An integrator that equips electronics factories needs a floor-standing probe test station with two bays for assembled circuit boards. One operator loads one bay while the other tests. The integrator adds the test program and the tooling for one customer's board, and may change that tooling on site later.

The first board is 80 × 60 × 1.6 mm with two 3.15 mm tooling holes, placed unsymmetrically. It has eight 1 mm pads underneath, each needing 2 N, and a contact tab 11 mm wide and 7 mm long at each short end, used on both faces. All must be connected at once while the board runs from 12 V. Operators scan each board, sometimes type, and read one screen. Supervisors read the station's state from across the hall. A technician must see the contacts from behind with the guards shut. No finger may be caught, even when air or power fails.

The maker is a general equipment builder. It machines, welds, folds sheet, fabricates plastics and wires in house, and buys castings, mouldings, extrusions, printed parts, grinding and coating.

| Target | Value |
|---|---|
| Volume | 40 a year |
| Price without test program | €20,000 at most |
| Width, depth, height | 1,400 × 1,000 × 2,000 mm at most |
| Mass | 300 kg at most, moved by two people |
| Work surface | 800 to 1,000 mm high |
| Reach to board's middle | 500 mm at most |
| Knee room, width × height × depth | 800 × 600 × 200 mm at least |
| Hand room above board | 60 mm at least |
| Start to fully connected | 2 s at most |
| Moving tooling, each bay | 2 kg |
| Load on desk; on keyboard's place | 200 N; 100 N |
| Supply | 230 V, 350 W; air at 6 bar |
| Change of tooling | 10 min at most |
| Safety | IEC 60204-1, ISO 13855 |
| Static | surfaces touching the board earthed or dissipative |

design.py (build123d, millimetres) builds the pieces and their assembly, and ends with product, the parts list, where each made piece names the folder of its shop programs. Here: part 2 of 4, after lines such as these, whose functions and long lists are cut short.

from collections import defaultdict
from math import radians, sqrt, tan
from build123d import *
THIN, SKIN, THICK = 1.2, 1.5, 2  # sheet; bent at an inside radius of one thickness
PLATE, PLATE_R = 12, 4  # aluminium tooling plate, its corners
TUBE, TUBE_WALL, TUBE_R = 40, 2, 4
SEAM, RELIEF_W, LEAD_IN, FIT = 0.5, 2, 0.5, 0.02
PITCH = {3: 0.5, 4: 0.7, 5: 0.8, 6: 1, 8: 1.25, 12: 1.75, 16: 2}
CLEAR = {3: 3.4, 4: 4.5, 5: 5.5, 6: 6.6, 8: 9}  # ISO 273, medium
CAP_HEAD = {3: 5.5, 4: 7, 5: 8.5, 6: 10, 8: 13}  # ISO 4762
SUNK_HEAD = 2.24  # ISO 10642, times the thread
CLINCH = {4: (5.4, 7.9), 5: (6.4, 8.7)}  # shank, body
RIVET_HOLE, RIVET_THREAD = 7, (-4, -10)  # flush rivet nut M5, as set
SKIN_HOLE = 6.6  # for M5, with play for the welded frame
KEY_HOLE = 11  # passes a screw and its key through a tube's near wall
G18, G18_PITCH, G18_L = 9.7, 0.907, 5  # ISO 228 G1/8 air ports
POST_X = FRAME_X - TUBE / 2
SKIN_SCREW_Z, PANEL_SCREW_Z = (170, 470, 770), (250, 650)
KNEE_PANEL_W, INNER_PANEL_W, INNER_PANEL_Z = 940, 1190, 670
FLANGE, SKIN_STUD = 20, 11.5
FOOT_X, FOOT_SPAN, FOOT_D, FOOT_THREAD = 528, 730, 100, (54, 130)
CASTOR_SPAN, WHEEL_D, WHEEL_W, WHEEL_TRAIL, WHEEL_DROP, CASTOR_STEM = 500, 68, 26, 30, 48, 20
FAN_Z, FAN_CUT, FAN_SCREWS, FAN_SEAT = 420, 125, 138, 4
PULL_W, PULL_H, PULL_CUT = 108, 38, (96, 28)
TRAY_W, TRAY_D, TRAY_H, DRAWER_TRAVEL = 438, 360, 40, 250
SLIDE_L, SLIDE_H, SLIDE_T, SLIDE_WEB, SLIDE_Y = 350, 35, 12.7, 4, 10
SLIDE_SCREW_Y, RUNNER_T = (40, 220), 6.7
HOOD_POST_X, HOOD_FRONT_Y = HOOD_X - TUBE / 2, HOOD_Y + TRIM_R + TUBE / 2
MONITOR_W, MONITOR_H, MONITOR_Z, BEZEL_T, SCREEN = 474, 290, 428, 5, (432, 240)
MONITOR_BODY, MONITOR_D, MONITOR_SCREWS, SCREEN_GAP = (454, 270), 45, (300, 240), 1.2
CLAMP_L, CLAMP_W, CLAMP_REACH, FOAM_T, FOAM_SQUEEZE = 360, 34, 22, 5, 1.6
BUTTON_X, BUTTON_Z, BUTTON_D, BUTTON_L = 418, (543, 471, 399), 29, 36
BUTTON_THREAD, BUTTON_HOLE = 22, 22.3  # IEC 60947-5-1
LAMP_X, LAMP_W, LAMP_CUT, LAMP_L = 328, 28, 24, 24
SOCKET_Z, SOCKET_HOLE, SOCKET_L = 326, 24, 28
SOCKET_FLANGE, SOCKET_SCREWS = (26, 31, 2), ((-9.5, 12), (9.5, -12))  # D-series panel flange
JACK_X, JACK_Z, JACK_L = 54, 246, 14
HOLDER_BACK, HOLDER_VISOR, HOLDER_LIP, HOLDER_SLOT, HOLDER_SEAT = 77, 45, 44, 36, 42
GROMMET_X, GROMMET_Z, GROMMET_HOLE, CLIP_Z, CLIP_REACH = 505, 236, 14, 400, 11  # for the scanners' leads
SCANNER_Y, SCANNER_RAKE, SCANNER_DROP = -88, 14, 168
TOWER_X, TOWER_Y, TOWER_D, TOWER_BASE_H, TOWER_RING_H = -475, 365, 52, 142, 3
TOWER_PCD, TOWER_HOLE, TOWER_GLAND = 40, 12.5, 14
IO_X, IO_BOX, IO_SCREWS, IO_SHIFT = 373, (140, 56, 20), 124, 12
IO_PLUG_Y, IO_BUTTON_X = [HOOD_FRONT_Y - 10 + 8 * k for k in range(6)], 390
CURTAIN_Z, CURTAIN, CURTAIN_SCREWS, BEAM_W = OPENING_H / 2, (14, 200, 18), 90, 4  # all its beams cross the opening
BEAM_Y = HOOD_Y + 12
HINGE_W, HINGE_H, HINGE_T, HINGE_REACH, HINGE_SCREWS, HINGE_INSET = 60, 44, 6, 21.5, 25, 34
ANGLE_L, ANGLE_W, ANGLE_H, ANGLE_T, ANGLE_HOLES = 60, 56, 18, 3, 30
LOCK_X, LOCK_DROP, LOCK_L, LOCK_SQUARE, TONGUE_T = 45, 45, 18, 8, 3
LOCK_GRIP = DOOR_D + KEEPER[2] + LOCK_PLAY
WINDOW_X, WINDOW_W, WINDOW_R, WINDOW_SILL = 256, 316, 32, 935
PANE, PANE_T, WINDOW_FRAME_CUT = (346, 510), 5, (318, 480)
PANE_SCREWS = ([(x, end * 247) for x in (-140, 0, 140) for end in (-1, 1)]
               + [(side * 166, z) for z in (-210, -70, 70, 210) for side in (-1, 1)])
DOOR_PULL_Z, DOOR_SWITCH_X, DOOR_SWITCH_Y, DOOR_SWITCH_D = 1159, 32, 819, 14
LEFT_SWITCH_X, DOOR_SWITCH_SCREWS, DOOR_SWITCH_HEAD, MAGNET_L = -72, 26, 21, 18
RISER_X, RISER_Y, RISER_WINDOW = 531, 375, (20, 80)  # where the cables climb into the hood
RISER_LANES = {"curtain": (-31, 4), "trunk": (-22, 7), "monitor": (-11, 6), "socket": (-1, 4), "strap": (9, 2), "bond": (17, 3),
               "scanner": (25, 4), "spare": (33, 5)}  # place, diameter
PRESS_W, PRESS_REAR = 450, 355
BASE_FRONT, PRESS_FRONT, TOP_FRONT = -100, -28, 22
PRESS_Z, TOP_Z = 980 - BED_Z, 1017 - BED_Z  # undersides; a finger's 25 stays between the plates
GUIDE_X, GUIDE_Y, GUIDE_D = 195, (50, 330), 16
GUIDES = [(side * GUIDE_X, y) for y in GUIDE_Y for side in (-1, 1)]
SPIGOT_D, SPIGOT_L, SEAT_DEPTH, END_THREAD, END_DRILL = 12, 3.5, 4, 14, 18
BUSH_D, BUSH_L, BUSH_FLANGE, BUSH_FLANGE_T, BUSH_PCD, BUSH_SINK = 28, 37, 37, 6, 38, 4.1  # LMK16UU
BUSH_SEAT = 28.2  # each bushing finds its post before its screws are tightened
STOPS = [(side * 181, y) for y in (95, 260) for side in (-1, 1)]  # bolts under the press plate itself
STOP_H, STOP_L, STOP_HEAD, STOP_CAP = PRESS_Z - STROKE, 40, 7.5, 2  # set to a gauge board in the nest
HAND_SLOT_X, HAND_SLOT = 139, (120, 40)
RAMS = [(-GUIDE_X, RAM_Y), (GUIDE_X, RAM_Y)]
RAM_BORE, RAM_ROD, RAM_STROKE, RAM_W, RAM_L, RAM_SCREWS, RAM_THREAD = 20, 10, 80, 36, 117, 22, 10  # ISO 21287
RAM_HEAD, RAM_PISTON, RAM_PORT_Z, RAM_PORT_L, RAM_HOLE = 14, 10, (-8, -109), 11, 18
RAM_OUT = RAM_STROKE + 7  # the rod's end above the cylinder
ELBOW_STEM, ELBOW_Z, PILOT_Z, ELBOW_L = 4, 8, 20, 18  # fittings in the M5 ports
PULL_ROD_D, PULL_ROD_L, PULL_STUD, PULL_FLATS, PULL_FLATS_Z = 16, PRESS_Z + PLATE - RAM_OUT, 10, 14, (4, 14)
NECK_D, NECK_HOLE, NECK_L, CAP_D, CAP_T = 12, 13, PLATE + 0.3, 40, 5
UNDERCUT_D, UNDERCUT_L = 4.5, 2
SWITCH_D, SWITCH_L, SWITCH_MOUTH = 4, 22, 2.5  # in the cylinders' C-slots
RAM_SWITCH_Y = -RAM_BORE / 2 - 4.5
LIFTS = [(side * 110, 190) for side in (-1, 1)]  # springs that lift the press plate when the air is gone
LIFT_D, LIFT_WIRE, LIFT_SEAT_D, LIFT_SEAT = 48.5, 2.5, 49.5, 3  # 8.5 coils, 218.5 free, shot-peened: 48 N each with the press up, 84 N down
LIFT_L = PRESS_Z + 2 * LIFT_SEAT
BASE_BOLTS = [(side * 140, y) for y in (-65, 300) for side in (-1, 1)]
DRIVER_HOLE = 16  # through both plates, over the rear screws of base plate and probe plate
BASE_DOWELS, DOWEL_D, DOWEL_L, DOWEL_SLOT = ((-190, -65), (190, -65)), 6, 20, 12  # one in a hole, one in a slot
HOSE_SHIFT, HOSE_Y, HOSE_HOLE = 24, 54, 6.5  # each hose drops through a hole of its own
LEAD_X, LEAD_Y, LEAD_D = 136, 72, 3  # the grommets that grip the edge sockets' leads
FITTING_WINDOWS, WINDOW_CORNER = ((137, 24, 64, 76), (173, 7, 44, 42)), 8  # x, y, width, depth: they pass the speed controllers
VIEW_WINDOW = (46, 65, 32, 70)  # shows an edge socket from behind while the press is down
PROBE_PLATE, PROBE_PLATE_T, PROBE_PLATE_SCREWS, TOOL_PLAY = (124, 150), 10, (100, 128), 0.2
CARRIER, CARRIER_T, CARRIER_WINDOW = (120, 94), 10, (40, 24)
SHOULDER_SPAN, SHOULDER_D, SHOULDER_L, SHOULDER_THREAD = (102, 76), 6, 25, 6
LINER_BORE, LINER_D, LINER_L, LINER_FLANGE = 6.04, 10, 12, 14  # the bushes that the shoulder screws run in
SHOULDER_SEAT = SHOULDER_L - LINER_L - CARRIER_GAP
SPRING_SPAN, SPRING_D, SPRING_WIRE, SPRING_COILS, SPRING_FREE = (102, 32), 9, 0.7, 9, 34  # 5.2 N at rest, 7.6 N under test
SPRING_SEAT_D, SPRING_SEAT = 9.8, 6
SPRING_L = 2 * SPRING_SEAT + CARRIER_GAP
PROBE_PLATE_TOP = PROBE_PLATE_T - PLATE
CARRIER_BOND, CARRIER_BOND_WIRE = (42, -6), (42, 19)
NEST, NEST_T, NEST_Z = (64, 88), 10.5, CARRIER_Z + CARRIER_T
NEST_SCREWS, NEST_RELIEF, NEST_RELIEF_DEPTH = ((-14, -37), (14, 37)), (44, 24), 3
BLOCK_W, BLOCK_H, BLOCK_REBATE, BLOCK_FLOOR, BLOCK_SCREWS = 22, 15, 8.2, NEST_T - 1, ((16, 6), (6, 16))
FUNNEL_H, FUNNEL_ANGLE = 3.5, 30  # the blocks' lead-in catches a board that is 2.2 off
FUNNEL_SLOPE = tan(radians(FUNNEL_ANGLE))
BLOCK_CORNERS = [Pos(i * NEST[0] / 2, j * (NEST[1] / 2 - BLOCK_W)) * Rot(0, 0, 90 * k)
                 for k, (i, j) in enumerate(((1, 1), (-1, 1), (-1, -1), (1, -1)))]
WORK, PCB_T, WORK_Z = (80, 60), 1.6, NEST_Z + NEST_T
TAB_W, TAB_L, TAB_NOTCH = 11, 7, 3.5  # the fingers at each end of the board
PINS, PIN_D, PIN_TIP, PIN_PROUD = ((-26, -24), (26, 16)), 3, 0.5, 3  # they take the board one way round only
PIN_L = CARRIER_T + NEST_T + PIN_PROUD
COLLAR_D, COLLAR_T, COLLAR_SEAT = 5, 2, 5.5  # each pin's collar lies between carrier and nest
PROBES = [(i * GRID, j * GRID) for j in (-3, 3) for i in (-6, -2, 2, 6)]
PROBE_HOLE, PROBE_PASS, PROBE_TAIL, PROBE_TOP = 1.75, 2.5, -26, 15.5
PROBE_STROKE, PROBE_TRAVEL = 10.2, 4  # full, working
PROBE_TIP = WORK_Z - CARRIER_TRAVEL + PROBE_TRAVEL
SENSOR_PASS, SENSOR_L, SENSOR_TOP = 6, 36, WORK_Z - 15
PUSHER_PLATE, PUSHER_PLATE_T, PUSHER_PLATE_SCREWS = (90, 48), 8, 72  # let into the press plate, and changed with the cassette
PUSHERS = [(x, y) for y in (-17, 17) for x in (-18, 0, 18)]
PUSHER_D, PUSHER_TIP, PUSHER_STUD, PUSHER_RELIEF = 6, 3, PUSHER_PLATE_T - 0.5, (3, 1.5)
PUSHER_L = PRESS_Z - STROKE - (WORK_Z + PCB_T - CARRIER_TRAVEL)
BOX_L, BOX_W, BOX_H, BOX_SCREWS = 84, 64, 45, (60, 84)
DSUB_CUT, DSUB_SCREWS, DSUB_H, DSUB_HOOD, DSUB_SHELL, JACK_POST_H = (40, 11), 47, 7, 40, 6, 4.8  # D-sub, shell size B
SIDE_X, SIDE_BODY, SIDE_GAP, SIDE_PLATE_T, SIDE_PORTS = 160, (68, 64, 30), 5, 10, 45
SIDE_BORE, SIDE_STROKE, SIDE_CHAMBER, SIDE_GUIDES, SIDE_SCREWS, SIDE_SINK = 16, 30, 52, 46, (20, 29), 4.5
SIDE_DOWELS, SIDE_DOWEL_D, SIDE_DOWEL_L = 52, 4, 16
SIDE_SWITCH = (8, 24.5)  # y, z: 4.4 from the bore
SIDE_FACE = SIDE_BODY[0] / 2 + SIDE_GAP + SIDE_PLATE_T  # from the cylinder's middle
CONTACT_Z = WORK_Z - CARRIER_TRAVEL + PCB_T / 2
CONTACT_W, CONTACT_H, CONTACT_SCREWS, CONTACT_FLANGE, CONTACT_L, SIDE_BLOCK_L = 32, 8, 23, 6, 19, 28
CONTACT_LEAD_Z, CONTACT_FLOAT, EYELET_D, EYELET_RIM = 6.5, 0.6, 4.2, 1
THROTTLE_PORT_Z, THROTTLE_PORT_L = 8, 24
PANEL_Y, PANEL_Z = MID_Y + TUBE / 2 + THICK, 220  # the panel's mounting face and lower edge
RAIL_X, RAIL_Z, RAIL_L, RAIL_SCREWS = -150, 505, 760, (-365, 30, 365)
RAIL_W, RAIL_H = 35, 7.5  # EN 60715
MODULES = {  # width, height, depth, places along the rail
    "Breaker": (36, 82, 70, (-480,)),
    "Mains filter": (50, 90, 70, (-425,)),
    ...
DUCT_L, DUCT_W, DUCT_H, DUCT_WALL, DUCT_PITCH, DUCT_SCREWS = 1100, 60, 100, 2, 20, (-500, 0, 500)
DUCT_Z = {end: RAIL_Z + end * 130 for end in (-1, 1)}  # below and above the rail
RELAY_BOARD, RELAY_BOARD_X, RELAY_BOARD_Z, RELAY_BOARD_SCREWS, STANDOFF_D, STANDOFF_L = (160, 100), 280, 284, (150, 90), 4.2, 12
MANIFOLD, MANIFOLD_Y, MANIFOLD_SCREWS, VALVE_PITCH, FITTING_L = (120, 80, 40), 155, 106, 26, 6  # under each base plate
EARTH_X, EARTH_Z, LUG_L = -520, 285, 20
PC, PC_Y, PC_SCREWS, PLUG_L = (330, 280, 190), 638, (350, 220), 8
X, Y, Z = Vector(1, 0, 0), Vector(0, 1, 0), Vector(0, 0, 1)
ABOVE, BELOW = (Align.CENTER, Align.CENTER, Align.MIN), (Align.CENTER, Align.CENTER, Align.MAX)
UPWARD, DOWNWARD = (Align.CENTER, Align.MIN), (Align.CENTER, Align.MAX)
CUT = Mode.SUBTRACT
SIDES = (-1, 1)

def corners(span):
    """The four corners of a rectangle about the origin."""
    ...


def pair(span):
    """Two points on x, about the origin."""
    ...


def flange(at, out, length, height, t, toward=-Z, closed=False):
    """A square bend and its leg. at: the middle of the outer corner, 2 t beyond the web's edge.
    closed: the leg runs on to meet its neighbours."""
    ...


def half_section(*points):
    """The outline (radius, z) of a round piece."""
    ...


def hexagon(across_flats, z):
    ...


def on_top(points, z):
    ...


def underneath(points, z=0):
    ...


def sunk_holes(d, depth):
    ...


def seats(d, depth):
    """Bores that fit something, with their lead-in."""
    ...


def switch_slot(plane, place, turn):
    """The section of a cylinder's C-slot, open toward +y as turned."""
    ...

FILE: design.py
def make_hinge_angle():
    """Leads a hinge's load into the door's flange. Pierced alike from both ends, so that it serves in every corner."""
    reach = HINGE_INSET - THIN
    with BuildPart() as angle:
        with BuildSketch(), Locations((0, reach - 2 * ANGLE_T)):
            Rectangle(ANGLE_L, ANGLE_W - 2 * ANGLE_T, align=DOWNWARD)
        extrude(amount=-ANGLE_T)
        flange((0, reach, 0), Y, ANGLE_L, ANGLE_H, ANGLE_T)
        with Locations(corners((ANGLE_HOLES, HINGE_SCREWS))):
            Hole(CLINCH[5][0] / 2)
    return angle.part


def make_pane():
    with BuildPart() as pane:
        with BuildSketch():
            RectangleRounded(*PANE, 3)
        extrude(amount=-PANE_T)
        with Locations(PANE_SCREWS):
            Hole(CLEAR[5] / 2)  # room for the pane to move
    return pane.part


def make_window_frame():
    with BuildPart() as frame:
        with BuildSketch():
            RectangleRounded(*PANE, 3)
            RectangleRounded(*WINDOW_FRAME_CUT, WINDOW_R, mode=CUT)
        extrude(amount=-THICK)
        with Locations(PANE_SCREWS):
            Hole(CLINCH[4][0] / 2)
    return frame.part


# ================================================================ press
DRIVER_HOLES = BASE_BOLTS[2:] + corners(PROBE_PLATE_SCREWS)[2:]


def press_outline(front):
    with BuildSketch() as outline, Locations((0, front)):
        RectangleRounded(PRESS_W, PRESS_REAR - front, PLATE_R, align=UPWARD)
    return outline.sketch


def make_base_plate():
    hoses = [SIDE_X + x - HOSE_SHIFT for x, _ in pair(SIDE_PORTS)]
    with BuildPart() as plate:
        extrude(press_outline(BASE_FRONT), -PLATE)
        with BuildSketch():
            RectangleRounded(*PROBE_PLATE, WINDOW_CORNER)  # locates the cassette
            with Locations(BASE_DOWELS[1]):
                SlotOverall(DOWEL_SLOT, DOWEL_D + 2 * FIT)
        extrude(amount=-PLATE, mode=CUT)
        with Locations(GUIDES):
            seats(SPIGOT_D, SEAT_DEPTH)
        with underneath(GUIDES, -PLATE):
            sunk_holes(6, PLATE)
        with Locations(RAMS):
            Hole(RAM_HOLE / 2)
            with GridLocations(RAM_SCREWS, RAM_SCREWS, 2, 2):
                Hole(CLEAR[5] / 2)
        with Locations(BASE_BOLTS):
            Hole(CLEAR[8] / 2)
        with underneath(BASE_DOWELS[:1], -PLATE):
            seats(DOWEL_D + FIT, PLATE)
        with Locations(LIFTS):
            Hole(LIFT_SEAT_D / 2, LIFT_SEAT)
        with Locations(STOPS):
            Hole(8 / 2)
        with Locations((0, MANIFOLD_Y)), Locations(pair(MANIFOLD_SCREWS)):
            Hole(4 / 2)
        with Locations(pair(2 * SIDE_X)):
            with Locations(corners(SIDE_SCREWS)):
                Hole(4 / 2)
            with Locations(pair(SIDE_DOWELS)):
                Hole((SIDE_DOWEL_D - FIT) / 2)
        with Locations([(side * x, HOSE_Y) for side in SIDES for x in (*hoses, LEAD_X)]):
            Hole(HOSE_HOLE / 2)
        with Locations((0, LEAD_Y)), Locations(pair(2 * LEAD_X)):
            Hole(GROMMET_HOLE / 2)
    return plate.part


def make_press_plate():
    with BuildPart() as plate:
        extrude(press_outline(PRESS_FRONT), PLATE)
        with BuildSketch():
            for x, y, width, depth in (*FITTING_WINDOWS, VIEW_WINDOW):
                with Locations((-x, y), (x, y)):
                    RectangleRounded(width, depth, WINDOW_CORNER)
        extrude(amount=PLATE, mode=CUT)
        with on_top(GUIDES, PLATE):
            seats(BUSH_SEAT, PLATE)
            with PolarLocations(BUSH_PCD / 2, 4, 45):
                Hole(4 / 2)
        with Locations(RAMS):
            Hole(NECK_HOLE / 2)
        with underneath(LIFTS):
            Hole(LIFT_SEAT_D / 2, LIFT_SEAT)
        with BuildSketch():
            RectangleRounded(*PUSHER_PLATE, WINDOW_CORNER)
        extrude(amount=PUSHER_PLATE_T, mode=CUT)
        with on_top(pair(PUSHER_PLATE_SCREWS), PLATE):
            sunk_holes(4, PLATE)
        with Locations(DRIVER_HOLES):
            Hole(DRIVER_HOLE / 2)
    return plate.part


def make_top_plate():
    with BuildPart() as plate:
        extrude(press_outline(TOP_FRONT), PLATE)
        with BuildSketch(), Locations((0, sum(GUIDE_Y) / 2)), Locations(pair(2 * HAND_SLOT_X)):
            SlotOverall(*HAND_SLOT, rotation=90)
        extrude(amount=PLATE, mode=CUT)
        with underneath(GUIDES):
            seats(SPIGOT_D, SEAT_DEPTH)
        with on_top(GUIDES, PLATE):
            sunk_holes(6, PLATE)
        with Locations(DRIVER_HOLES):
            Hole(DRIVER_HOLE / 2)
    return plate.part


def make_guide_post():
    """Shafting that is sold induction-hardened and ground to h6; its core is soft enough to tap."""
    spigot, end = (SPIGOT_D - FIT) / 2, TOP_Z / 2 + SPIGOT_L
    upper = [(GUIDE_D / 2, TOP_Z / 2 - LEAD_IN), (GUIDE_D / 2 - LEAD_IN, TOP_Z / 2), (spigot, TOP_Z / 2),
             (spigot, end - LEAD_IN), (spigot - LEAD_IN, end), (0, end)]
    with BuildPart() as post:
        revolve(half_section(*upper, *[(r, -z) for r, z in reversed(upper)]), Axis.Z)
        with Locations([Plane((0, 0, side * end), z_dir=Z * side) for side in SIDES]):
            CounterBoreHole((6 - PITCH[6]) / 2, 6 / 2, END_THREAD, END_DRILL)
    return post.part


def make_pull_rod():
    """Its neck floats in the press plate, so that the cylinder doesn't fight the guides."""
    top = PULL_ROD_L + NECK_L
    with BuildPart() as rod:
        revolve(half_section((0, -PULL_STUD), (2, -PULL_STUD), (6 / 2, 1 - PULL_STUD), (6 / 2, -UNDERCUT_L),
                             (UNDERCUT_D / 2, -UNDERCUT_L), (UNDERCUT_D / 2, 0), (PULL_ROD_D / 2, 0),
                             (PULL_ROD_D / 2, PULL_ROD_L), (NECK_D / 2, PULL_ROD_L), (NECK_D / 2, top - LEAD_IN),
                             (NECK_D / 2 - LEAD_IN, top), (0, top)), Axis.Z)
        with Locations((0, 0, top)):
            CounterBoreHole((6 - PITCH[6]) / 2, 6 / 2, END_THREAD, END_DRILL)
        with BuildSketch(Plane.XY.offset(PULL_FLATS_Z[0])), Locations(pair(PULL_FLATS + PULL_ROD_D)):
            Rectangle(PULL_ROD_D, PULL_ROD_D)
        extrude(amount=PULL_FLATS_Z[1] - PULL_FLATS_Z[0], mode=CUT)
    return rod.part


def make_rod_cap():
    with BuildPart() as cap:
        Cylinder(CAP_D / 2, CAP_T, align=BELOW)
        chamfer(cap.edges().sort_by(Axis.Z)[-1], LEAD_IN)
        sunk_holes(6, CAP_T)
    return cap.part


def make_lift_spring():
    with BuildPart() as spring:
        Cylinder(LIFT_D / 2, LIFT_L, align=ABOVE)
        Hole(LIFT_D / 2 - LIFT_WIRE)
    return spring.part


def make_pusher_plate():
    with BuildPart() as plate:
        with BuildSketch():
            RectangleRounded(PUSHER_PLATE[0] - TOOL_PLAY, PUSHER_PLATE[1] - TOOL_PLAY, WINDOW_CORNER + 1)
        extrude(amount=PUSHER_PLATE_T)
        with Locations(PUSHERS + pair(PUSHER_PLATE_SCREWS)):
            Hole(4 / 2)
    return plate.part


def make_push_rod():
    relief_d, relief_l = PUSHER_RELIEF
    with BuildPart() as rod:
        revolve(half_section((0, -PUSHER_L), (PUSHER_TIP / 2, -PUSHER_L), (PUSHER_D / 2, PUSHER_TIP - PUSHER_L),
                             (PUSHER_D / 2, 0), (relief_d / 2, 0), (relief_d / 2, relief_l), (4 / 2, relief_l),
                             (4 / 2, PUSHER_STUD - LEAD_IN), (4 / 2 - LEAD_IN, PUSHER_STUD), (0, PUSHER_STUD)), Axis.Z)
    return rod.part


# ================================================================ fixture
def make_probe_plate():
    with BuildPart() as plate:
        with BuildSketch():
            RectangleRounded(PROBE_PLATE[0] - TOOL_PLAY, PROBE_PLATE[1] - TOOL_PLAY, WINDOW_CORNER + 1)
        extrude(amount=-PROBE_PLATE_T)
        with Locations(corners(PROBE_PLATE_SCREWS)):
            Hole(CLEAR[5] / 2)
        with underneath(corners(SHOULDER_SPAN), -PROBE_PLATE_T):
            seats(LINER_D, PROBE_PLATE_T)
        with Locations(corners(SPRING_SPAN)):
            Hole(SPRING_SEAT_D / 2, SPRING_SEAT)
        with Locations(corners(BOX_SCREWS)):
            Hole(4 / 2)
        with Locations(PROBES):
            Hole(PROBE_HOLE / 2)
        with Locations(CARRIER_BOND_WIRE):
            Hole(PROBE_PASS / 2)
        Hole(5 / 2)
    return plate.part


CARRIER_SCREWS = [*NEST_SCREWS, *(tuple((corner * Pos(*p)).position)[:2] for corner in BLOCK_CORNERS for p in BLOCK_SCREWS)]


def make_carrier():
    with BuildPart() as carrier:
        with BuildSketch():
            RectangleRounded(*CARRIER, PLATE_R)
            RectangleRounded(*CARRIER_WINDOW, PLATE_R, mode=CUT)
        extrude(amount=CARRIER_T)
        with underneath(corners(SHOULDER_SPAN)):
            CounterBoreHole(5 / 2, SHOULDER_D / 2, SHOULDER_SEAT)
        with underneath(corners(SPRING_SPAN)):
            Hole(SPRING_SEAT_D / 2, SPRING_SEAT)
        with underneath(CARRIER_SCREWS):
            sunk_holes(3, CARRIER_T)
        with Locations(*PINS):
            Hole((PIN_D - FIT) / 2)
        with Locations(CARRIER_BOND):
            Hole(5 / 2)
        with Locations(CARRIER_BOND_WIRE):
            Hole(PROBE_PASS / 2)
    return carrier.part


def make_carrier_spring():
    with BuildPart() as spring:
        Cylinder(SPRING_D / 2, SPRING_L, align=ABOVE)
        Hole(SPRING_D / 2 - SPRING_WIRE)
    return spring.part


def make_nest():
    with BuildPart() as nest:
        with BuildSketch():
            RectangleRounded(*NEST, 1)
        extrude(amount=NEST_T)
        with BuildSketch(Plane.XY.offset(NEST_T)):  # room for the parts under the board
            RectangleRounded(*NEST_RELIEF, PLATE_R)
        extrude(amount=-NEST_RELIEF_DEPTH, mode=CUT)
        with Locations(*NEST_SCREWS):
            Hole(3 / 2)
        with underneath(PINS):
            CounterBoreHole((PIN_D + 2 * FIT) / 2, COLLAR_SEAT / 2, COLLAR_T + 0.1)
        with Locations(PROBES):
            Hole(PROBE_PASS / 2)
        Hole(SENSOR_PASS / 2)
    return nest.part


def make_nest_block():
    """Leads one corner of the board onto the pins; the origin is under its inner corner."""
    flare = FUNNEL_H * FUNNEL_SLOPE
    with BuildPart() as block:
        with BuildSketch():
            RectangleRounded(BLOCK_W, BLOCK_W, 1, align=Align.MIN)
        extrude(amount=BLOCK_H)
        with BuildSketch(Plane.XY.offset(BLOCK_FLOOR)):
            RectangleRounded(2 * BLOCK_REBATE, 2 * BLOCK_REBATE, PLATE_R)
        extrude(amount=BLOCK_H, mode=CUT)
        with BuildSketch(Plane.XY.offset(BLOCK_H)):
            RectangleRounded(2 * (BLOCK_REBATE + flare), 2 * (BLOCK_REBATE + flare), PLATE_R + flare)
        extrude(amount=-FUNNEL_H, taper=FUNNEL_ANGLE, mode=CUT)
        with Locations(*BLOCK_SCREWS):
            Hole(3 / 2)
    return block.part


def make_side_block():
    with BuildPart() as block:
        with BuildSketch():
            RectangleRounded(SIDE_BLOCK_L, CONTACT_W, 1, align=(Align.MAX, Align.CENTER))
        extrude(amount=CONTACT_H / 2, both=True)
        with Locations(Plane.YZ), Locations(pair(CONTACT_SCREWS)):
            Hole(CLEAR[3] / 2)
    return block.part


def make_fixture_box():
    """A hat that guards the probes' tails and carries their connector; the origin is under its floor."""
    with BuildPart() as box:
        with BuildSketch():
            Rectangle(BOX_L, BOX_W - 4 * SKIN)
            RectangleRounded(*DSUB_CUT, 2, mode=CUT)
        extrude(amount=SKIN)
        for side in SIDES:
            flange((0, side * BOX_W / 2, 0), Y * side, BOX_L, BOX_H - 2 * SKIN, SKIN, Z)
            flange((0, side * (BOX_W / 2 - SKIN), BOX_H), Z, BOX_L, FLANGE, SKIN, Y * side)
        with Locations(corners(BOX_SCREWS)):
            Hole(CLEAR[4] / 2)
        with Locations(pair(DSUB_SCREWS)):
            Hole(CLEAR[3] / 2)
    return box.part


# ================================================================ electrical panel
RAIL_SCREW_AT = [(RAIL_X + x, RAIL_Z) for x in RAIL_SCREWS]
DUCT_SCREW_AT = [(x, z) for x in DUCT_SCREWS for z in DUCT_Z.values()]
PANEL_NUT_AT = RAIL_SCREW_AT + DUCT_SCREW_AT
STANDOFF_AT = [(side * RELAY_BOARD_X + x, RELAY_BOARD_Z + z) for side in SIDES for x, z in corners(RELAY_BOARD_SCREWS)]
PANEL_SCREW_AT = [(side * POST_X, z) for side in SIDES for z in PANEL_SCREW_Z]


def make_electrical_panel():
    height = INNER_PANEL_Z - PANEL_Z
    with BuildPart() as panel:
        with BuildSketch(), Locations((0, height / 2)):
            Rectangle(INNER_PANEL_W, height - 4 * THICK)
        extrude(amount=-THICK)
        flange((0, 0, 0), -Y, INNER_PANEL_W, FLANGE - 5, THICK)
        flange((0, height, 0), Y, INNER_PANEL_W, FLANGE - 5, THICK)
        for d, points in ((SKIN_HOLE, PANEL_SCREW_AT), (STANDOFF_D, STANDOFF_AT), (5, [(EARTH_X, EARTH_Z)]),
                          (CLINCH[4][0], PANEL_NUT_AT)):
            with Locations((0, -PANEL_Z)), Locations(points):
                Hole(d / 2)
    return panel.part


def make_relay_board():
    with BuildPart() as board:
        with BuildSketch():
            Rectangle(*RELAY_BOARD)
        extrude(amount=PCB_T)
        with Locations(corners(RELAY_BOARD_SCREWS)):
            Hole(3.2 / 2)
    return board.part


# ================================================================ bought: fasteners
def shank(d, length):
    return [(d / 2, 0.12 * d - length), (0.38 * d, -length), (0, -length)]


def make_cap_screw(d, length):
    r = CAP_HEAD[d] / 2
    with BuildPart() as screw:
        revolve(half_section((0, d), (0.9 * r, d), (r, 0.9 * d), (r, 0), (d / 2, 0), *shank(d, length)), Axis.Z)
        extrude(hexagon(0.8 * d, d), -0.55 * d, mode=CUT)
    return screw.part


def make_button_screw(d, length):
    r, h = 0.95 * d, 0.55 * d
    with BuildPart() as screw:
        with BuildSketch(Plane.XZ):
            with BuildLine():
                Polyline((r, 0.15 * h), (r, 0), (d / 2, 0), *shank(d, length), (0, h), (0.4 * d, h))
                RadiusArc((0.4 * d, h), (r, 0.15 * h), 1.2 * d)
            make_face()
        revolve(axis=Axis.Z)
        extrude(hexagon(0.6 * d, h), -0.6 * h, mode=CUT)
    return screw.part


def make_sunk_screw(d, length):
    r = SUNK_HEAD * d / 2
    with BuildPart() as screw:
        revolve(half_section((0, 0), (r, 0), (d / 2, d / 2 - r), *shank(d, length)), Axis.Z)
        extrude(hexagon(0.65 * d, 0), -0.44 * d, mode=CUT)
    return screw.part


def make_toothed_washer():
    with BuildPart() as washer:
        with BuildSketch():
            Circle(5)
            Circle(5.3 / 2, mode=CUT)
            with PolarLocations(5, 8):
                Rectangle(2.4, 1, mode=CUT)
        extrude(amount=0.6)
    return washer.part


def make_shoulder_screw():
    r, top = (SHOULDER_D - FIT) / 2, SHOULDER_L + 4.5
    with BuildPart() as screw:
        revolve(half_section((0, top), (5, top), (5, SHOULDER_L), (r, SHOULDER_L), (r, 0), (5 / 2, 0), *shank(5, SHOULDER_THREAD)), Axis.Z)
        extrude(hexagon(3, top), -2.5, mode=CUT)
    return screw.part


def make_stop_bolt():
    with BuildPart() as bolt:
        revolve(half_section((0, STOP_HEAD), (6, STOP_HEAD), (6, 0), (8 / 2, 0), *shank(8, STOP_L)), Axis.Z)
        extrude(hexagon(13, 0), STOP_HEAD - STOP_CAP)
    return bolt.part


def make_jack_post():
    with BuildPart() as post:
        extrude(hexagon(5, 0), JACK_POST_H)
        Cylinder(3 / 2, DSUB_SHELL, align=BELOW)
        with Locations((0, 0, JACK_POST_H)):
            Hole(3 / 2, JACK_POST_H - 1)
    return post.part


def make_nut(d, across_flats, height):
    with BuildPart() as nut:
        extrude(hexagon(across_flats, 0), height)
        Hole(d / 2)
    return nut.part


def make_clinch_nut(d):
    with BuildPart() as nut:
        Cylinder(CLINCH[d][1] / 2, 2, align=ABOVE)
        Cylinder(CLINCH[d][0] / 2, 0.9, align=BELOW)
        Hole(d / 2)
    return nut.part


def make_rivet_nut():
    """As set: its bulge lies behind the tube's wall."""
    r, (start, end) = RIVET_HOLE / 2, RIVET_THREAD
    with BuildPart() as nut:
        revolve(half_section((2.7, 0), (r + LEAD_IN, 0), (r, -LEAD_IN), (r, -TUBE_WALL), (r + 1, -TUBE_WALL), (r, start),
                             (r, end), (5 / 2, end), (5 / 2, start), (2.7, start)), Axis.Z)
    return nut.part


def make_standoff():
    with BuildPart() as standoff:
        Cylinder(STANDOFF_D / 2, STANDOFF_L, align=ABOVE)
        Hole(3 / 2)
    return standoff.part


def make_pin(d, length):
    with BuildPart() as pin:
        Cylinder(d / 2, length, align=ABOVE)
        chamfer(pin.edges().filter_by(GeomType.CIRCLE), d / 10)
    return pin.part


def make_locating_pin():
    nose = (PIN_D - PIN_TIP) / 2 / FUNNEL_SLOPE
    with BuildPart() as pin:
        revolve(half_section((0, 0), (0.4 * PIN_D, 0), (PIN_D / 2, LEAD_IN), (PIN_D / 2, PIN_L - nose), (PIN_TIP / 2, PIN_L), (0, PIN_L)), Axis.Z)
        fillet(pin.edges().sort_by(Axis.Z)[-1], 0.8 * PIN_TIP)
        with Locations((0, 0, CARRIER_T)):
            Cylinder(COLLAR_D / 2, COLLAR_T, align=ABOVE)
    return pin.part


def make_earth_stud():
    with BuildPart() as stud:
        Cylinder(5 / 2, 12, align=ABOVE)
        chamfer(stud.edges().sort_by(Axis.Z)[-1], LEAD_IN)
    return stud.part


def make_earth_lug():
    with BuildPart() as lug:
        with BuildSketch():
            Circle(5)
            Rectangle(5, 2 * LUG_L)
        extrude(amount=1)
        with GridLocations(0, 2 * LUG_L - 9, 1, 2):
            Box(5, 9, 5, align=ABOVE)
        Hole(5.3 / 2)
    return lug.part


def make_bonding_lug():
    """Its lead leaves along +y."""
    with BuildPart() as lug:
        with BuildSketch():
            Circle(5)
            Rectangle(5, LUG_L, align=UPWARD)
        extrude(amount=1)
        with Locations((0, LUG_L - 4.5)):
            Box(5, 9, 5, align=ABOVE)
        Hole(5.3 / 2)
    return lug.part


def make_grommet(panel, bore=5):
    r = GROMMET_HOLE / 2
    with BuildPart() as grommet:
        revolve(half_section((bore / 2, 2), (r, 2), (r + 1.5, 0), (r, 0), (r, -panel), (r + 1.5, -panel),
                             (r - 0.5, -panel - 3), (bore / 2, -panel - 3)), Axis.Z)
    return grommet.part


def make_cable_entry():
    """A slit rubber block that grips each cable where it passes the deck."""
    with BuildPart() as entry:
        for grow, height in ((0.4, -PLATE), (6, 3)):
            with BuildSketch():
                RectangleRounded(RISER_WINDOW[0] + grow, RISER_WINDOW[1] + grow, WINDOW_CORNER + grow / 2)
            extrude(amount=height)
        for y, d in RISER_LANES.values():
            with Locations((0, y)):
                Hole(d / 2)
    return entry.part


def make_cable_clip(d):
    with BuildPart() as clip:
        with BuildSketch(Plane.XZ):
            with Locations((CLIP_REACH, 0)):
                Rectangle(CLIP_REACH + 6, 2, align=(Align.MAX, Align.MIN))
            with Locations((CLIP_REACH, d / 2 + 1)):
                Circle(d / 2 + 1)
                Circle(d / 2, mode=CUT)
        extrude(amount=5.5, both=True)
        Hole(5.3 / 2)
    return clip.part


# ================================================================ bought: cabinet fittings
def make_levelling_foot():
    with BuildPart() as foot:
        revolve(half_section((0, 0), (FOOT_D / 2, 0), (FOOT_D / 2, 20), (32, 38), (8, 38),
                             (8, FOOT_THREAD[1]), (0, FOOT_THREAD[1])), Axis.Z)
        fillet(foot.edges().filter_by(GeomType.CIRCLE).filter_by(lambda rim: rim.radius > 30), 2)
        extrude(hexagon(28, 38), FOOT_THREAD[0] - 38)
    return foot.part


def make_tube_plug():
    with BuildPart() as plug:
        with BuildSketch():
            RectangleRounded(TUBE, TUBE, TUBE_R)
        extrude(amount=2 * SKIN)
        chamfer(plug.edges().group_by(Axis.Z)[-1], 1)
        with BuildSketch():
            RectangleRounded(TUBE - 2 * TUBE_WALL, TUBE - 2 * TUBE_WALL, TUBE_R - TUBE_WALL)
            Rectangle(30, 30, mode=CUT)
        extrude(amount=-14)
    return plug.part


def make_castor_fork():
    with BuildPart() as fork:
        with BuildSketch(Plane.XZ):
            Polygon((-24, -6), (WHEEL_TRAIL - 6, -WHEEL_DROP - 7), (WHEEL_TRAIL + 9, -WHEEL_DROP), (24, -6), align=None)
            with Locations((WHEEL_TRAIL, -WHEEL_DROP)):
                Circle(10)
        extrude(amount=WHEEL_W / 2 + 3, both=True)
        with Locations((0, 0, -10)):
            Box(2 * WHEEL_D, WHEEL_W + 0.2, WHEEL_D, align=BELOW, mode=CUT)
        with Locations((WHEEL_TRAIL, 0, -WHEEL_DROP)):
            Cylinder(4, WHEEL_W + 10, rotation=(90, 0, 0))
        Cylinder(25, 8, align=BELOW)
        Cylinder(12 / 2, CASTOR_STEM, align=ABOVE)
    return fork.part


def make_castor_wheel():
    with BuildPart() as wheel:
        with BuildSketch(Plane.XZ), Locations((WHEEL_TRAIL, -WHEEL_DROP)):
            Circle(WHEEL_D / 2)
            Circle(4.03, mode=CUT)
        extrude(amount=WHEEL_W / 2, both=True)
        fillet(wheel.edges().filter_by(GeomType.CIRCLE).group_by(SortBy.RADIUS)[-1], 6)
    return wheel.part


def make_slide_channel(side):
    """The origin is at the front end, on the face that lies against the bracket."""
    with BuildPart() as channel:
        with BuildSketch(Plane.XZ):
            with Locations((-side * 5.5, 0)):
                RectangleRounded(11, SLIDE_H, 2)
            with Locations((-side * (SLIDE_WEB + 5), 0)):
                Rectangle(10, 24.1, mode=CUT)
        extrude(amount=-SLIDE_L)
        with Locations([(-side * (SLIDE_WEB + 0.75), y) for y in (SLIDE_L - 3, SLIDE_L - 17 - DRAWER_TRAVEL)]):
            Box(1.5, 6, 12)  # end stops
        with Locations([Plane((0, y, 0), z_dir=X) for y in SLIDE_SCREW_Y]):
            Hole(4 / 2)
    return channel.part

def make_slide_runner(side):
    with BuildPart() as runner:
        with BuildSketch(Plane.XZ), Locations((-side * (SLIDE_T - RUNNER_T / 2), 0)):
            RectangleRounded(RUNNER_T, 24, 1)
        extrude(amount=-SLIDE_L)
        with Locations((-side * (SLIDE_T - RUNNER_T - 0.75), SLIDE_L - 10)):
            Box(1.5, 8, 12)  # runs between the stops
        with Locations([Plane((0, y, 0), z_dir=X) for y in SLIDE_SCREW_Y]):
            Hole(4 / 2)
    return runner.part


def snap_arms(cut, width, panel):
    """Two sprung barbs that catch behind a panel's cut-out."""
    with Locations([(side * (cut / 2 - 1.5), 0, -1) for side in SIDES]):
        Box(1, width + 2, 12, align=BELOW, mode=CUT)
        Box(3, width + 2, 0.6, align=ABOVE, mode=CUT)
        with GridLocations(0, width + 1, 1, 2):
            Box(3, 1, 12, align=BELOW, mode=CUT)
    with BuildSketch(Plane.XZ) as barbs:
        Polygon((cut / 2 - 0.5, -panel), (cut / 2 - 0.5, -panel - 6), (cut / 2 + 0.5, -panel), align=None)
        mirror(about=Plane.YZ)
    extrude(barbs.sketch, width / 2, both=True)


def make_flush_pull():
    with BuildPart() as pull:
        with BuildSketch():
            RectangleRounded(PULL_W, PULL_H, 3)
        extrude(amount=3)
        fillet(pull.edges().group_by(Axis.Z)[-1], 2.5)
        Box(PULL_CUT[0] - 0.2, PULL_CUT[1] - 0.2, 16, align=BELOW)
        with BuildSketch(Plane.XY.offset(3)), Locations((0, -2)):
            RectangleRounded(76, 21, 7)
        extrude(amount=-17, mode=CUT)
        snap_arms(PULL_CUT[0], 12, THIN)
    return pull.part


def hinge_leaf(side, knuckles):
    """side: the way the leaf points. knuckles: their places along the pin."""
    pin_axis = Plane((0, 0, HINGE_T), x_dir=X, z_dir=Y)
    with BuildPart() as leaf:
        with BuildSketch(), Locations((side * HINGE_W / 4, 0)):
            RectangleRounded(HINGE_W / 2, HINGE_H, 3)
        extrude(amount=HINGE_T)
        Box(2 * HINGE_T + 1, HINGE_H, HINGE_T, align=ABOVE, mode=CUT)
        with Locations([pin_axis.offset(y) for y in knuckles]):
            Cylinder(HINGE_T - 0.5, 13.9)
        with Locations([(side * 4, y) for y in knuckles]):
            Box(8, 13.9, HINGE_T, align=ABOVE)
        with Locations(pin_axis):
            Cylinder(2.5, 40) if side > 0 else Hole(2.53)
        with Locations((side * HINGE_REACH, 0, HINGE_T)), GridLocations(0, HINGE_SCREWS, 1, 2):
            sunk_holes(5, HINGE_T)
    return leaf.part


def make_frame_leaf():
    return hinge_leaf(1, (-14, 14))


def make_door_leaf():
    return hinge_leaf(-1, (0,))


def make_lock_housing():
    with BuildPart() as housing:
        Cylinder(14, 4, align=ABOVE)
        chamfer(housing.edges().sort_by(Axis.Z)[-1], 1.5)
        Cylinder(BUTTON_THREAD / 2, LOCK_L, align=BELOW)
        with Locations((0, 0, 4)):
            CounterBoreHole(6.03, 8, 7)
        with BuildSketch(Plane.XY.offset(-8)):  # the quarter turn that the spindle's lug may make
            Circle(9)
            with Locations((-1.5, -1.5)):
                Rectangle(12, 12, align=Align.MIN, mode=Mode.INTERSECT)
            Circle(7.2)
        extrude(amount=2.05, both=True, mode=CUT)
    return housing.part


def make_lock_spindle():
    with BuildPart() as spindle:
        with Locations((0, 0, -3)):
            Cylinder(6, LOCK_GRIP - 3, align=BELOW)
            Box(LOCK_SQUARE, LOCK_SQUARE, 7, align=ABOVE)  # for the cabinet key
        with Locations((0, 0, -8)):
            Cylinder(7, 4)
            Box(8.6, 3, 4, align=(Align.MIN, Align.CENTER, Align.CENTER))
        with Locations((0, 0, -LOCK_GRIP)):
            Box(LOCK_SQUARE - 0.1, LOCK_SQUARE - 0.1, TONGUE_T - 0.2, align=BELOW)
        with underneath([(0, 0)], -LOCK_GRIP - TONGUE_T):
            Hole(6 / 2, 12)
    return spindle.part


def make_lock_tongue():
    with BuildPart() as tongue:
        with BuildSketch():
            with Locations((0, 14)):
                SlotOverall(46, 18, rotation=90)
        extrude(amount=-TONGUE_T)
        chamfer(tongue.edges().group_by(Axis.Z)[-1], 1.5)  # ramps onto the keeper
        Box(LOCK_SQUARE, LOCK_SQUARE, TONGUE_T, align=BELOW, mode=CUT)
    return tongue.part


def make_filter_fan():
    with BuildPart() as fan:
        with BuildSketch():
            RectangleRounded(152, 152, 6)
        extrude(amount=8)
        chamfer(fan.edges().group_by(Axis.Z)[-1], 2)
        with BuildSketch():
            RectangleRounded(FAN_CUT - 1, FAN_CUT - 1, 4)
            Circle(58, mode=CUT)
            Circle(22)
            with PolarLocations(40, 7):
                Rectangle(40, 12)
        extrude(amount=-40)
        with GridLocations(0, 11, 1, 10):
            Box(116, 6, 8, align=ABOVE, mode=CUT)
        with on_top(corners((FAN_SCREWS, FAN_SCREWS)), 8):
            CounterBoreHole(CLEAR[4] / 2, 4.2, 8 - FAN_SEAT)
    return fan.part


# ================================================================ bought: on the hood
def make_monitor():
    with BuildPart() as monitor:
        with BuildSketch():
            RectangleRounded(MONITOR_W, MONITOR_H, 4)
        extrude(amount=BEZEL_T)
        chamfer(monitor.edges().group_by(Axis.Z)[-1], 1.5)
        with BuildSketch():
            RectangleRounded(*MONITOR_BODY, 3)
        extrude(amount=-MONITOR_D)
        with Locations((0, 0, BEZEL_T)):
            Box(SCREEN[0] + 2 * SCREEN_GAP, SCREEN[1] + 2 * SCREEN_GAP, 3, align=BELOW, mode=CUT)
        with underneath(corners(MONITOR_SCREWS) + corners((100, 100)), -MONITOR_D):  # the clamps, and VESA 100
            Hole(4 / 2, 10)
    return monitor.part


def make_foam_strip():  # under a monitor clamp's toe
    with BuildPart() as strip:
        Box(CLAMP_L, 8, FOAM_T, align=ABOVE)
    return strip.part


def make_screen():
    with BuildPart() as screen:
        with BuildSketch(Plane.XY.offset(BEZEL_T - 3)):
            Rectangle(*SCREEN)
        extrude(amount=2)
    return screen.part


def make_button(selector=False):
    with BuildPart() as button:
        Cylinder(BUTTON_D / 2, 10, align=ABOVE)
        fillet(button.edges().sort_by(Axis.Z)[-1], 1.5)
        Cylinder(BUTTON_THREAD / 2, 16, align=BELOW)
        Box(15, 15, BUTTON_L, align=BELOW)
        with Locations((0, 0, 10)):
            Cylinder(11.8, 4, mode=CUT)
            Cylinder(11, 4)
        if selector:
            with BuildSketch(Plane.XY.offset(12)):
                SlotOverall(21, 6, rotation=45)
            extrude(amount=10)
        fillet(button.edges().group_by(Axis.Z)[-1], 1)
    return button.part


def make_square_lamp():
    with BuildPart() as lamp:
        Box(LAMP_W, LAMP_W, 2, align=ABOVE)
        chamfer(lamp.edges().group_by(Axis.Z)[-1], 0.8)
        Box(LAMP_CUT - 0.2, LAMP_CUT - 0.2, LAMP_L, align=BELOW)
        snap_arms(LAMP_CUT, 8, SKIN)
    return lamp.part


def make_data_socket(mouth):
    with BuildPart() as socket:
        with BuildSketch():
            RectangleRounded(*SOCKET_FLANGE[:2], 3)
        extrude(amount=SOCKET_FLANGE[2])
        Cylinder(SOCKET_HOLE / 2 - 0.2, SOCKET_L, align=BELOW)
        with Locations((0, 0, SOCKET_FLANGE[2])):
            Hole(10, 3)
            Box(*mouth, 14, align=BELOW, mode=CUT)
        with Locations(*SOCKET_SCREWS):
            Hole(CLEAR[3] / 2)
    return socket.part


def make_strap_jack():
    with BuildPart() as jack:
        Cylinder(5, 3, align=ABOVE)
        fillet(jack.edges().sort_by(Axis.Z)[-1], 1)
        Cylinder(6 / 2, JACK_L, align=BELOW)
        with Locations((0, 0, 3)):
            Hole(4 / 2, JACK_L)
    return jack.part


def make_scanner():
    """The origin is under the head, on the neck's axis; the window looks along +y."""
    head = ((-34, 36, 26, 12, 40), (-28, 58, 38, 3, 51), (-12, 72, 46, 0, 57),
            (20, 74, 48, 0, 58), (50, 74, 48, 0, 57), (72, 70, 46, 2, 54))  # y, width, crown's width, underside, top
    grip = ((-10, 0, 32, 36), (-40, -3, 31, 38), (-70, -8, 30, 36), (-96, -12, 28, 34))  # z, y, width, depth
    heel = ((-94, -12, 29, 35), (-102, -13, 35, 41), (-124, -SCANNER_RAKE, 38, 44))
    with BuildPart() as scanner:
        for y, width, crown, low, high in head:
            with BuildSketch(Plane.XZ.offset(-y)) as section:
                half = [(0.44 * width, low - 2), (width / 2, low + 0.3 * (high - low)), (0.43 * width, high - 0.25 * (high - low)), (crown / 2, high)]
                Polygon(*half, *[(-x, z) for x, z in reversed(half)], align=None)
                fillet(section.vertices(), width / 9)
        loft()
        split(bisect_by=Plane.XY)
        Cylinder(HOLDER_SEAT / 2 - 1, 14, align=BELOW)
        for rows in (grip, heel):
            for z, y, width, depth in rows:
                with BuildSketch(Plane.XY.offset(z)), Locations((0, y)):
                    RectangleRounded(width, depth, 0.44 * width)
            loft()
        with BuildSketch(Plane.YZ), Locations((15, -38)):  # trigger
            SlotOverall(30, 16, rotation=80)
        extrude(amount=7, both=True)
        with Locations((0, -SCANNER_RAKE, -SCANNER_DROP)):  # the lead's boot
            Cone(2.5, 3.5, SCANNER_DROP - 120, align=ABOVE)
        with BuildSketch(Plane.XZ.offset(-72)), Locations((0, 26)):  # window
            RectangleRounded(46, 28, 6)
        with BuildSketch(Plane.XZ.offset(32)), Locations((0, 19)):  # beeper
            SlotOverall(16, 7)
        extrude(amount=3, mode=CUT)
    return scanner.part


def make_tower_pole():
    with BuildPart() as pole:
        revolve(half_section((0, -TOWER_GLAND), (6, -TOWER_GLAND), (6, 0), (27, 0), (27, 8), (8, 10), (8, 88), (12.5, 88), (12.5, 111),
                             (TOWER_D / 2 - 5, 111), (TOWER_D / 2, 117), (TOWER_D / 2, TOWER_BASE_H), (0, TOWER_BASE_H)), Axis.Z)
        with PolarLocations(TOWER_PCD / 2, 3):
            Cylinder(4 / 2, 6, align=ABOVE, mode=CUT)
    return pole.part


def make_tower_tier(height):
    """A finely ribbed lens."""
    ribs = round(height / 4)
    with BuildPart() as tier:
        revolve(half_section((TOWER_D / 2 - 3, height), (TOWER_D / 2 - 3, 0),
                             *[(TOWER_D / 2 - 0.3 * (k % 2), height * k / (2 * ribs)) for k in range(2 * ribs + 1)]), Axis.Z)
    return tier.part


def make_tower_ring():
    with BuildPart() as ring:
        Cylinder(TOWER_D / 2, TOWER_RING_H, align=ABOVE)
        Hole(TOWER_D / 2 - 3)
    return ring.part


def make_tower_cap():
    with BuildPart() as cap:
        Cylinder(TOWER_D / 2, TOWER_RING_H, align=ABOVE)
        fillet(cap.edges().sort_by(Axis.Z)[-1], 2.5)
    return cap.part


def make_light_curtain():
    """A slim bar, which its two brackets hold out along +x in front of the hood's post."""
    reach = HOOD_FRONT_Y - BEAM_Y
    with BuildPart() as bar:
        with Locations((reach, 0)):
            Box(*CURTAIN, align=ABOVE)
        fillet(bar.edges().filter_by(Axis.Y).group_by(Axis.Z)[-1], 2)
        with Locations((reach, 0, CURTAIN[2])):
            Box(BEAM_W, CURTAIN[1] - 4, 2, mode=CUT)
        with BuildSketch(), GridLocations(0, CURTAIN_SCREWS, 1, 2):
            with Locations((reach / 2, 0)):
                SlotCenterToCenter(reach, 13)
            Circle(SKIN_HOLE / 2, mode=CUT)
        extrude(amount=THICK)
    return bar.part


def make_io_block():
    with BuildPart() as block:
        with BuildSketch(), Locations((0, IO_SHIFT)):
            RectangleRounded(*IO_BOX[:2], 4)
        extrude(amount=IO_BOX[2])
        with BuildSketch(), Locations([(0, y - HOOD_FRONT_Y) for y in IO_PLUG_Y]):  # plugs
            with Locations((0, 0), *pair(2 * (IO_X - LAMP_X)), *pair(2 * (IO_BUTTON_X - IO_X))):
                Rectangle(12, 6.5)
        extrude(amount=IO_BOX[2] + PLUG_L)
        with on_top(pair(IO_SCREWS), IO_BOX[2]):
            CounterBoreHole(CLEAR[5] / 2, KEY_HOLE / 2, IO_BOX[2] - 4)
    return block.part


def make_door_switch():
    with BuildPart() as switch:
        with BuildSketch():
            SlotCenterToCenter(DOOR_SWITCH_SCREWS, DOOR_SWITCH_D)
        extrude(amount=1)
        Box(8, DOOR_SWITCH_D, 14, align=ABOVE)
        with BuildSketch(Plane.XZ), Locations((0, DOOR_SWITCH_HEAD)):
            RectangleRounded(12, 16, 2)
        extrude(amount=DOOR_SWITCH_D / 2, both=True)
        with Locations(pair(DOOR_SWITCH_SCREWS)):
            Hole(CLEAR[5] / 2)
    return switch.part


def make_door_magnet():
    with BuildPart() as magnet:
        Cylinder(6, MAGNET_L, align=BELOW)
        Hole(4 / 2, 9)
    return magnet.part


# ================================================================ bought: in the presses
def make_ball_bushing():
    """The origin is under the flange."""
    with BuildPart() as bushing:
        with BuildSketch():
            Rectangle(BUSH_FLANGE, BUSH_FLANGE)
            Circle(24, mode=Mode.INTERSECT)
        extrude(amount=BUSH_FLANGE_T)
        Cylinder((BUSH_D - FIT) / 2, BUSH_L - BUSH_FLANGE_T, align=BELOW)
        chamfer(bushing.edges().sort_by(Axis.Z)[0], LEAD_IN)
        Hole(GUIDE_D / 2 + FIT)
        with Locations((0, 0, BUSH_FLANGE_T)), PolarLocations(BUSH_PCD / 2, 4, 45):
            CounterBoreHole(CLEAR[4] / 2, 7.5 / 2, BUSH_SINK, BUSH_FLANGE_T)
    return bushing.part


def make_press_cylinder():
    """The origin is on the head's face; the ports look along +y, the switches' slot along -y."""
    chamber = RAM_STROKE + RAM_PISTON
    with BuildPart() as barrel:
        with BuildSketch():
            RectangleRounded(RAM_W, RAM_W, 4)
        extrude(amount=-RAM_L)
        extrude(switch_slot(Plane.XY, (0, RAM_SWITCH_Y), 180), -RAM_L, mode=CUT)
        with Locations((0, 0, -RAM_HEAD - chamber / 2)):
            Cylinder(RAM_BORE / 2, chamber, mode=CUT)
            Cylinder(8, chamber + 16, mode=CUT)
        Hole(RAM_ROD / 2 + 0.03, RAM_HEAD)
        with GridLocations(RAM_SCREWS, RAM_SCREWS, 2, 2):
            Hole(5 / 2, RAM_THREAD)
        with Locations([Plane((0, RAM_W / 2, z), z_dir=Y) for z in RAM_PORT_Z]):
            CounterBoreHole(1.5, 5 / 2, ELBOW_STEM + 1, RAM_PORT_L)
    return barrel.part


def make_press_piston():
    with BuildPart() as piston:
        with Locations((0, 0, -RAM_HEAD)):
            Cylinder(RAM_BORE / 2 - 0.03, RAM_PISTON, align=BELOW)
            Cylinder(RAM_ROD / 2, RAM_HEAD + RAM_OUT, align=ABOVE)
        with Locations((0, 0, RAM_OUT)):
            Hole(6 / 2, PULL_STUD + 2)
            with Locations(pair(2 * RAM_ROD - 1)):
                Box(RAM_ROD, RAM_ROD, 6, align=BELOW, mode=CUT)
    return piston.part


def make_port_elbow(*arms):
    """Screws into a press cylinder; a tube leaves along +x at each of these heights."""
    top = arms[-1] + 6
    with BuildPart() as elbow:
        revolve(half_section((0, -ELBOW_STEM), (5 / 2, -ELBOW_STEM), (5 / 2, 0), (5, 0), (5, top), (0, top)), Axis.Z)
        extrude(hexagon(8, top), 3)
        with Locations([Plane((ELBOW_L, 0, z), z_dir=X) for z in arms]):
            Cylinder(4.5, ELBOW_L, align=BELOW)
            Hole(1.5, ELBOW_L)
        with underneath([(0, 0)], -ELBOW_STEM):
            Hole(1.6, ELBOW_STEM + ELBOW_Z + 2)
    return elbow.part


def make_side_cylinder():
    """It pushes toward -x."""
    length, width, height = SIDE_BODY
    with BuildPart() as body:
        with BuildSketch(Plane.YZ):
            with Locations((0, height / 2)):
                RectangleRounded(width, height, 1.5)
                with Locations(pair(SIDE_GUIDES)):
                    Circle(5.03, mode=CUT)
        extrude(amount=length / 2, both=True)
        for side in SIDES:
            extrude(switch_slot(Plane.YZ, (side * SIDE_SWITCH[0], SIDE_SWITCH[1]), 0), length / 2, both=True, mode=CUT)
        with BuildSketch():  # a hole and a slot for the dowels
            with Locations((-SIDE_DOWELS / 2, 0)):
                Circle((SIDE_DOWEL_D + FIT) / 2)
            with Locations((SIDE_DOWELS / 2, 0)):
                SlotOverall(SIDE_DOWEL_D + 1, SIDE_DOWEL_D + FIT)
        extrude(amount=SIDE_DOWEL_L - PLATE + 1, mode=CUT)
        with Locations(Plane((0, 0, height / 2), z_dir=X)):
            Cylinder(SIDE_BORE / 2, SIDE_CHAMBER, mode=CUT)
            Cylinder(4.03, length, align=BELOW, mode=CUT)
        with on_top(pair(SIDE_PORTS), height):
            CounterBoreHole(2, G18 / 2, G18_L + 1, height / 2)
        with on_top(corners(SIDE_SCREWS), height):
            CounterBoreHole(CLEAR[4] / 2, 4, SIDE_SINK)
    return body.part


def make_side_piston():
    length, width, height = SIDE_BODY
    face = Plane((-SIDE_FACE, 0, height / 2), x_dir=Y, z_dir=X)
    with BuildPart() as piston:
        with BuildSketch(face):
            RectangleRounded(width - 2, height - 2, 2)
        extrude(amount=SIDE_PLATE_T)
        with BuildSketch(face):
            Circle(4)
            with Locations(pair(SIDE_GUIDES)):
                Circle(5)
        extrude(amount=SIDE_FACE + SIDE_CHAMBER / 2)
        with Locations(face.offset(SIDE_FACE + SIDE_STROKE / 2)):
            Cylinder(SIDE_BORE / 2 - 0.03, 8)
            Cylinder(6, SIDE_CHAMBER - SIDE_STROKE)  # bumpers
        with Locations([Plane((-SIDE_FACE, y, CONTACT_Z), z_dir=-X) for y, _ in pair(CONTACT_SCREWS)]):
            Hole(3 / 2, SIDE_PLATE_T)
    return piston.part


def make_speed_controller():
    """An elbow with its needle's knob on top; the tube leaves along +x."""
    with BuildPart() as elbow:
        revolve(half_section((0, -G18_L), (G18 / 2, -G18_L), (G18 / 2, 0), (7, 0), (7, 15), (5.5, 17), (4, 21), (4, 24),
                             (2, 24), (2, 29), (4.5, 29), (4.5, 32), (3.5, 33), (0, 33)), Axis.Z)
        extrude(hexagon(10, 16), 4)
        with Locations(Plane((THROTTLE_PORT_L, 0, THROTTLE_PORT_Z), z_dir=X)):
            Cylinder(4.5, THROTTLE_PORT_L, align=BELOW)
            Hole(1.5, THROTTLE_PORT_L)
        with underneath([(0, 0)], -G18_L):
            Hole(2, G18_L + THROTTLE_PORT_Z + 3)
    return elbow.part


def make_cylinder_switch():
    with BuildPart() as switch:
        Cylinder(SWITCH_D / 2, SWITCH_L)
    return switch.part


def make_socket_mount():
    """The edge socket's back plate, with the two eyelets that it floats on."""
    with BuildPart() as mount:
        with BuildSketch(Plane.YZ):
            RectangleRounded(CONTACT_W, CONTACT_H, 1)
        extrude(amount=-EYELET_RIM)
        with Locations(Plane.YZ.offset(-CONTACT_FLANGE)), Locations(pair(CONTACT_SCREWS)):
            Cylinder(EYELET_D / 2, CONTACT_FLANGE, align=ABOVE)
            Cylinder(3.3, EYELET_RIM, align=ABOVE)
            Hole(3.2 / 2)
    return mount.part


def make_edge_socket():
    """Its mouth looks along -x and centres it on the tab at the board's end; it is drawn hanging on its eyelets."""
    play, slot = 0.05, (TAB_W + 0.2, PCB_T + 0.3)
    back, mouth = (Plane((-x, 0, -CONTACT_FLOAT), Y, X) for x in (EYELET_RIM + play, CONTACT_L))
    with BuildPart() as socket:
        with BuildSketch(back):
            Rectangle(CONTACT_W, CONTACT_H)
            Rectangle(6, CONTACT_LEAD_Z + 2.5, align=UPWARD)  # the lead's plug
            with Locations(pair(CONTACT_SCREWS)):
                Circle(EYELET_D / 2 + CONTACT_FLOAT, mode=CUT)
        extrude(amount=2 * (EYELET_RIM + play) - CONTACT_FLANGE)
        with BuildSketch(mouth):
            Rectangle(TAB_W + 4, CONTACT_H)
        extrude(amount=CONTACT_L - CONTACT_FLANGE / 2)
        with BuildSketch(mouth):
            Rectangle(*slot)
        extrude(amount=TAB_L, mode=CUT)
        with BuildSketch(mouth):
            Rectangle(slot[0] + 2.8, slot[1] + 2.8)
        extrude(amount=3, taper=FUNNEL_ANGLE, mode=CUT)
    return socket.part


def make_carrier_bush():
    """The origin is on the flange's shoulder."""
    r, low = LINER_D / 2 + FIT, PROBE_PLATE_T - LINER_L
    with BuildPart() as bush:
        revolve(half_section((LINER_BORE / 2, low), (LINER_FLANGE / 2, low), (LINER_FLANGE / 2, 0), (r, 0), (r, PROBE_PLATE_T - LEAD_IN),
                             (r - LEAD_IN, PROBE_PLATE_T), (LINER_BORE / 2, PROBE_PLATE_T)), Axis.Z)
    return bush.part


def make_probe_barrel():
    with BuildPart() as barrel:
        revolve(half_section((0, PROBE_TAIL), (0.4, PROBE_TAIL), (0.4, PROBE_TAIL + 8), (PROBE_HOLE / 2 + FIT, PROBE_TAIL + 9),
                             (PROBE_HOLE / 2 + FIT, PROBE_PLATE_TOP), (1.1, PROBE_PLATE_TOP), (1.1, PROBE_PLATE_TOP + 1),
                             (0.85, PROBE_PLATE_TOP + 1), (0.85, PROBE_TOP),
                             (0.47, PROBE_TOP), (0.47, PROBE_TOP - 4), (0.65, PROBE_TOP - 4),
                             (0.65, PROBE_TOP - 8 - PROBE_STROKE), (0, PROBE_TOP - 8 - PROBE_STROKE)), Axis.Z)
    return barrel.part


def make_probe_plunger():
    with BuildPart() as plunger:
        revolve(half_section((0, PROBE_TOP - 8), (0.63, PROBE_TOP - 8), (0.63, PROBE_TOP - 4), (0.45, PROBE_TOP - 4),
                             (0.45, PROBE_TIP - 2.5), (0.75, PROBE_TIP - 2), (0.75, PROBE_TIP - 0.7),
                             (0.15, PROBE_TIP), (0, PROBE_TIP)), Axis.Z)
    return plunger.part


def make_board_sensor():
    with BuildPart() as sensor:
        with Locations((0, 0, SENSOR_TOP)):
            Cylinder(5 / 2, SENSOR_L, align=BELOW)
        extrude(hexagon(8, -PLATE), -3)
    return sensor.part


def make_fixture_socket():
    with BuildPart() as socket:
        with BuildSketch():
            RectangleRounded(54, 13, 1)
        extrude(amount=4)
        Box(DSUB_CUT[0] - 1, DSUB_CUT[1] - 1, DSUB_H, align=ABOVE)
        with BuildSketch():
            RectangleRounded(DSUB_CUT[0] - 1, DSUB_CUT[1] - 1, 2)
        extrude(amount=-DSUB_SHELL)
        with Locations(pair(DSUB_SCREWS)):
            Hole(3 / 2)
    return socket.part


def make_fixture_plug():
    with BuildPart() as plug:
        Box(54, 15, 3, align=ABOVE)
        with BuildSketch(Plane.XZ):
            Polygon((20, 0), (20, 18), (9, DSUB_HOOD), (-9, DSUB_HOOD), (-20, 18), (-20, 0), align=None)
        extrude(amount=7.5, both=True)
        with BuildSketch():  # its shell goes over the socket's
            RectangleRounded(DSUB_CUT[0] + 0.4, DSUB_CUT[1] + 0.4, 2.7)
            RectangleRounded(DSUB_CUT[0] - 1, DSUB_CUT[1] - 1, 2, mode=CUT)
        extrude(amount=0.2 - JACK_POST_H)
        with Locations(pair(DSUB_SCREWS)):
            Hole(CLEAR[3] / 2)
    return plug.part


def make_tested_board():
    with BuildPart() as board:
        with BuildSketch():
            RectangleRounded(*WORK, PLATE_R)
            with Locations(corners((WORK[0], TAB_W + TAB_NOTCH))):
                RectangleRounded(2 * TAB_L, TAB_NOTCH, 1, mode=CUT)
        extrude(amount=PCB_T)
        with Locations((0, 0, PCB_T)), GridLocations(18, 0, 3, 1):
            Box(10, 12, 1, align=ABOVE)
        with Locations(*PINS):
            Hole(3.15 / 2)
    return board.part


# ================================================================ bought: electrics and air
def make_din_rail():
    with BuildPart() as rail:
        with BuildSketch(Plane.YZ):
            Rectangle(27, RAIL_H, align=UPWARD)
            with Locations((0, RAIL_H)):
                Rectangle(RAIL_W, 1, align=DOWNWARD)
                Rectangle(25, RAIL_H - 1, align=DOWNWARD, mode=CUT)
        extrude(amount=RAIL_L / 2, both=True)
        with Locations([(-x, 0) for x in RAIL_SCREWS]):
            Hole(CLEAR[4] / 2)
    return rail.part


def make_rail_module(name):
    """A housing with a row of terminals on each shoulder, and two catches behind the rail's lips."""
    width, height, depth, _ = MODULES[name]
    with BuildPart() as module:
        Box(width, height, depth - 10, align=ABOVE)
        Box(width, height - 36, depth, align=ABOVE)
        with Locations((0, 0, depth - 10)), GridLocations(8, height - 16, int(width / 8) - 1, 2):
            Hole(2.2, 4)
        with BuildSketch(Plane.YZ):
            lip = RAIL_W / 2
            Polygon((lip, 0), (lip, -1), (lip - 0.6, -1), (lip + 0.4, -4), (lip + 1.2, -4), (lip + 1.2, 0), align=None)
            mirror(about=Plane.YZ)
        extrude(amount=width / 2, both=True)
        with GridLocations(0, RAIL_W + 1.2, 1, 2), GridLocations(0, 2.2, 1, 2):
            Box(width, 1, 9, align=ABOVE, mode=CUT)
    return module.part
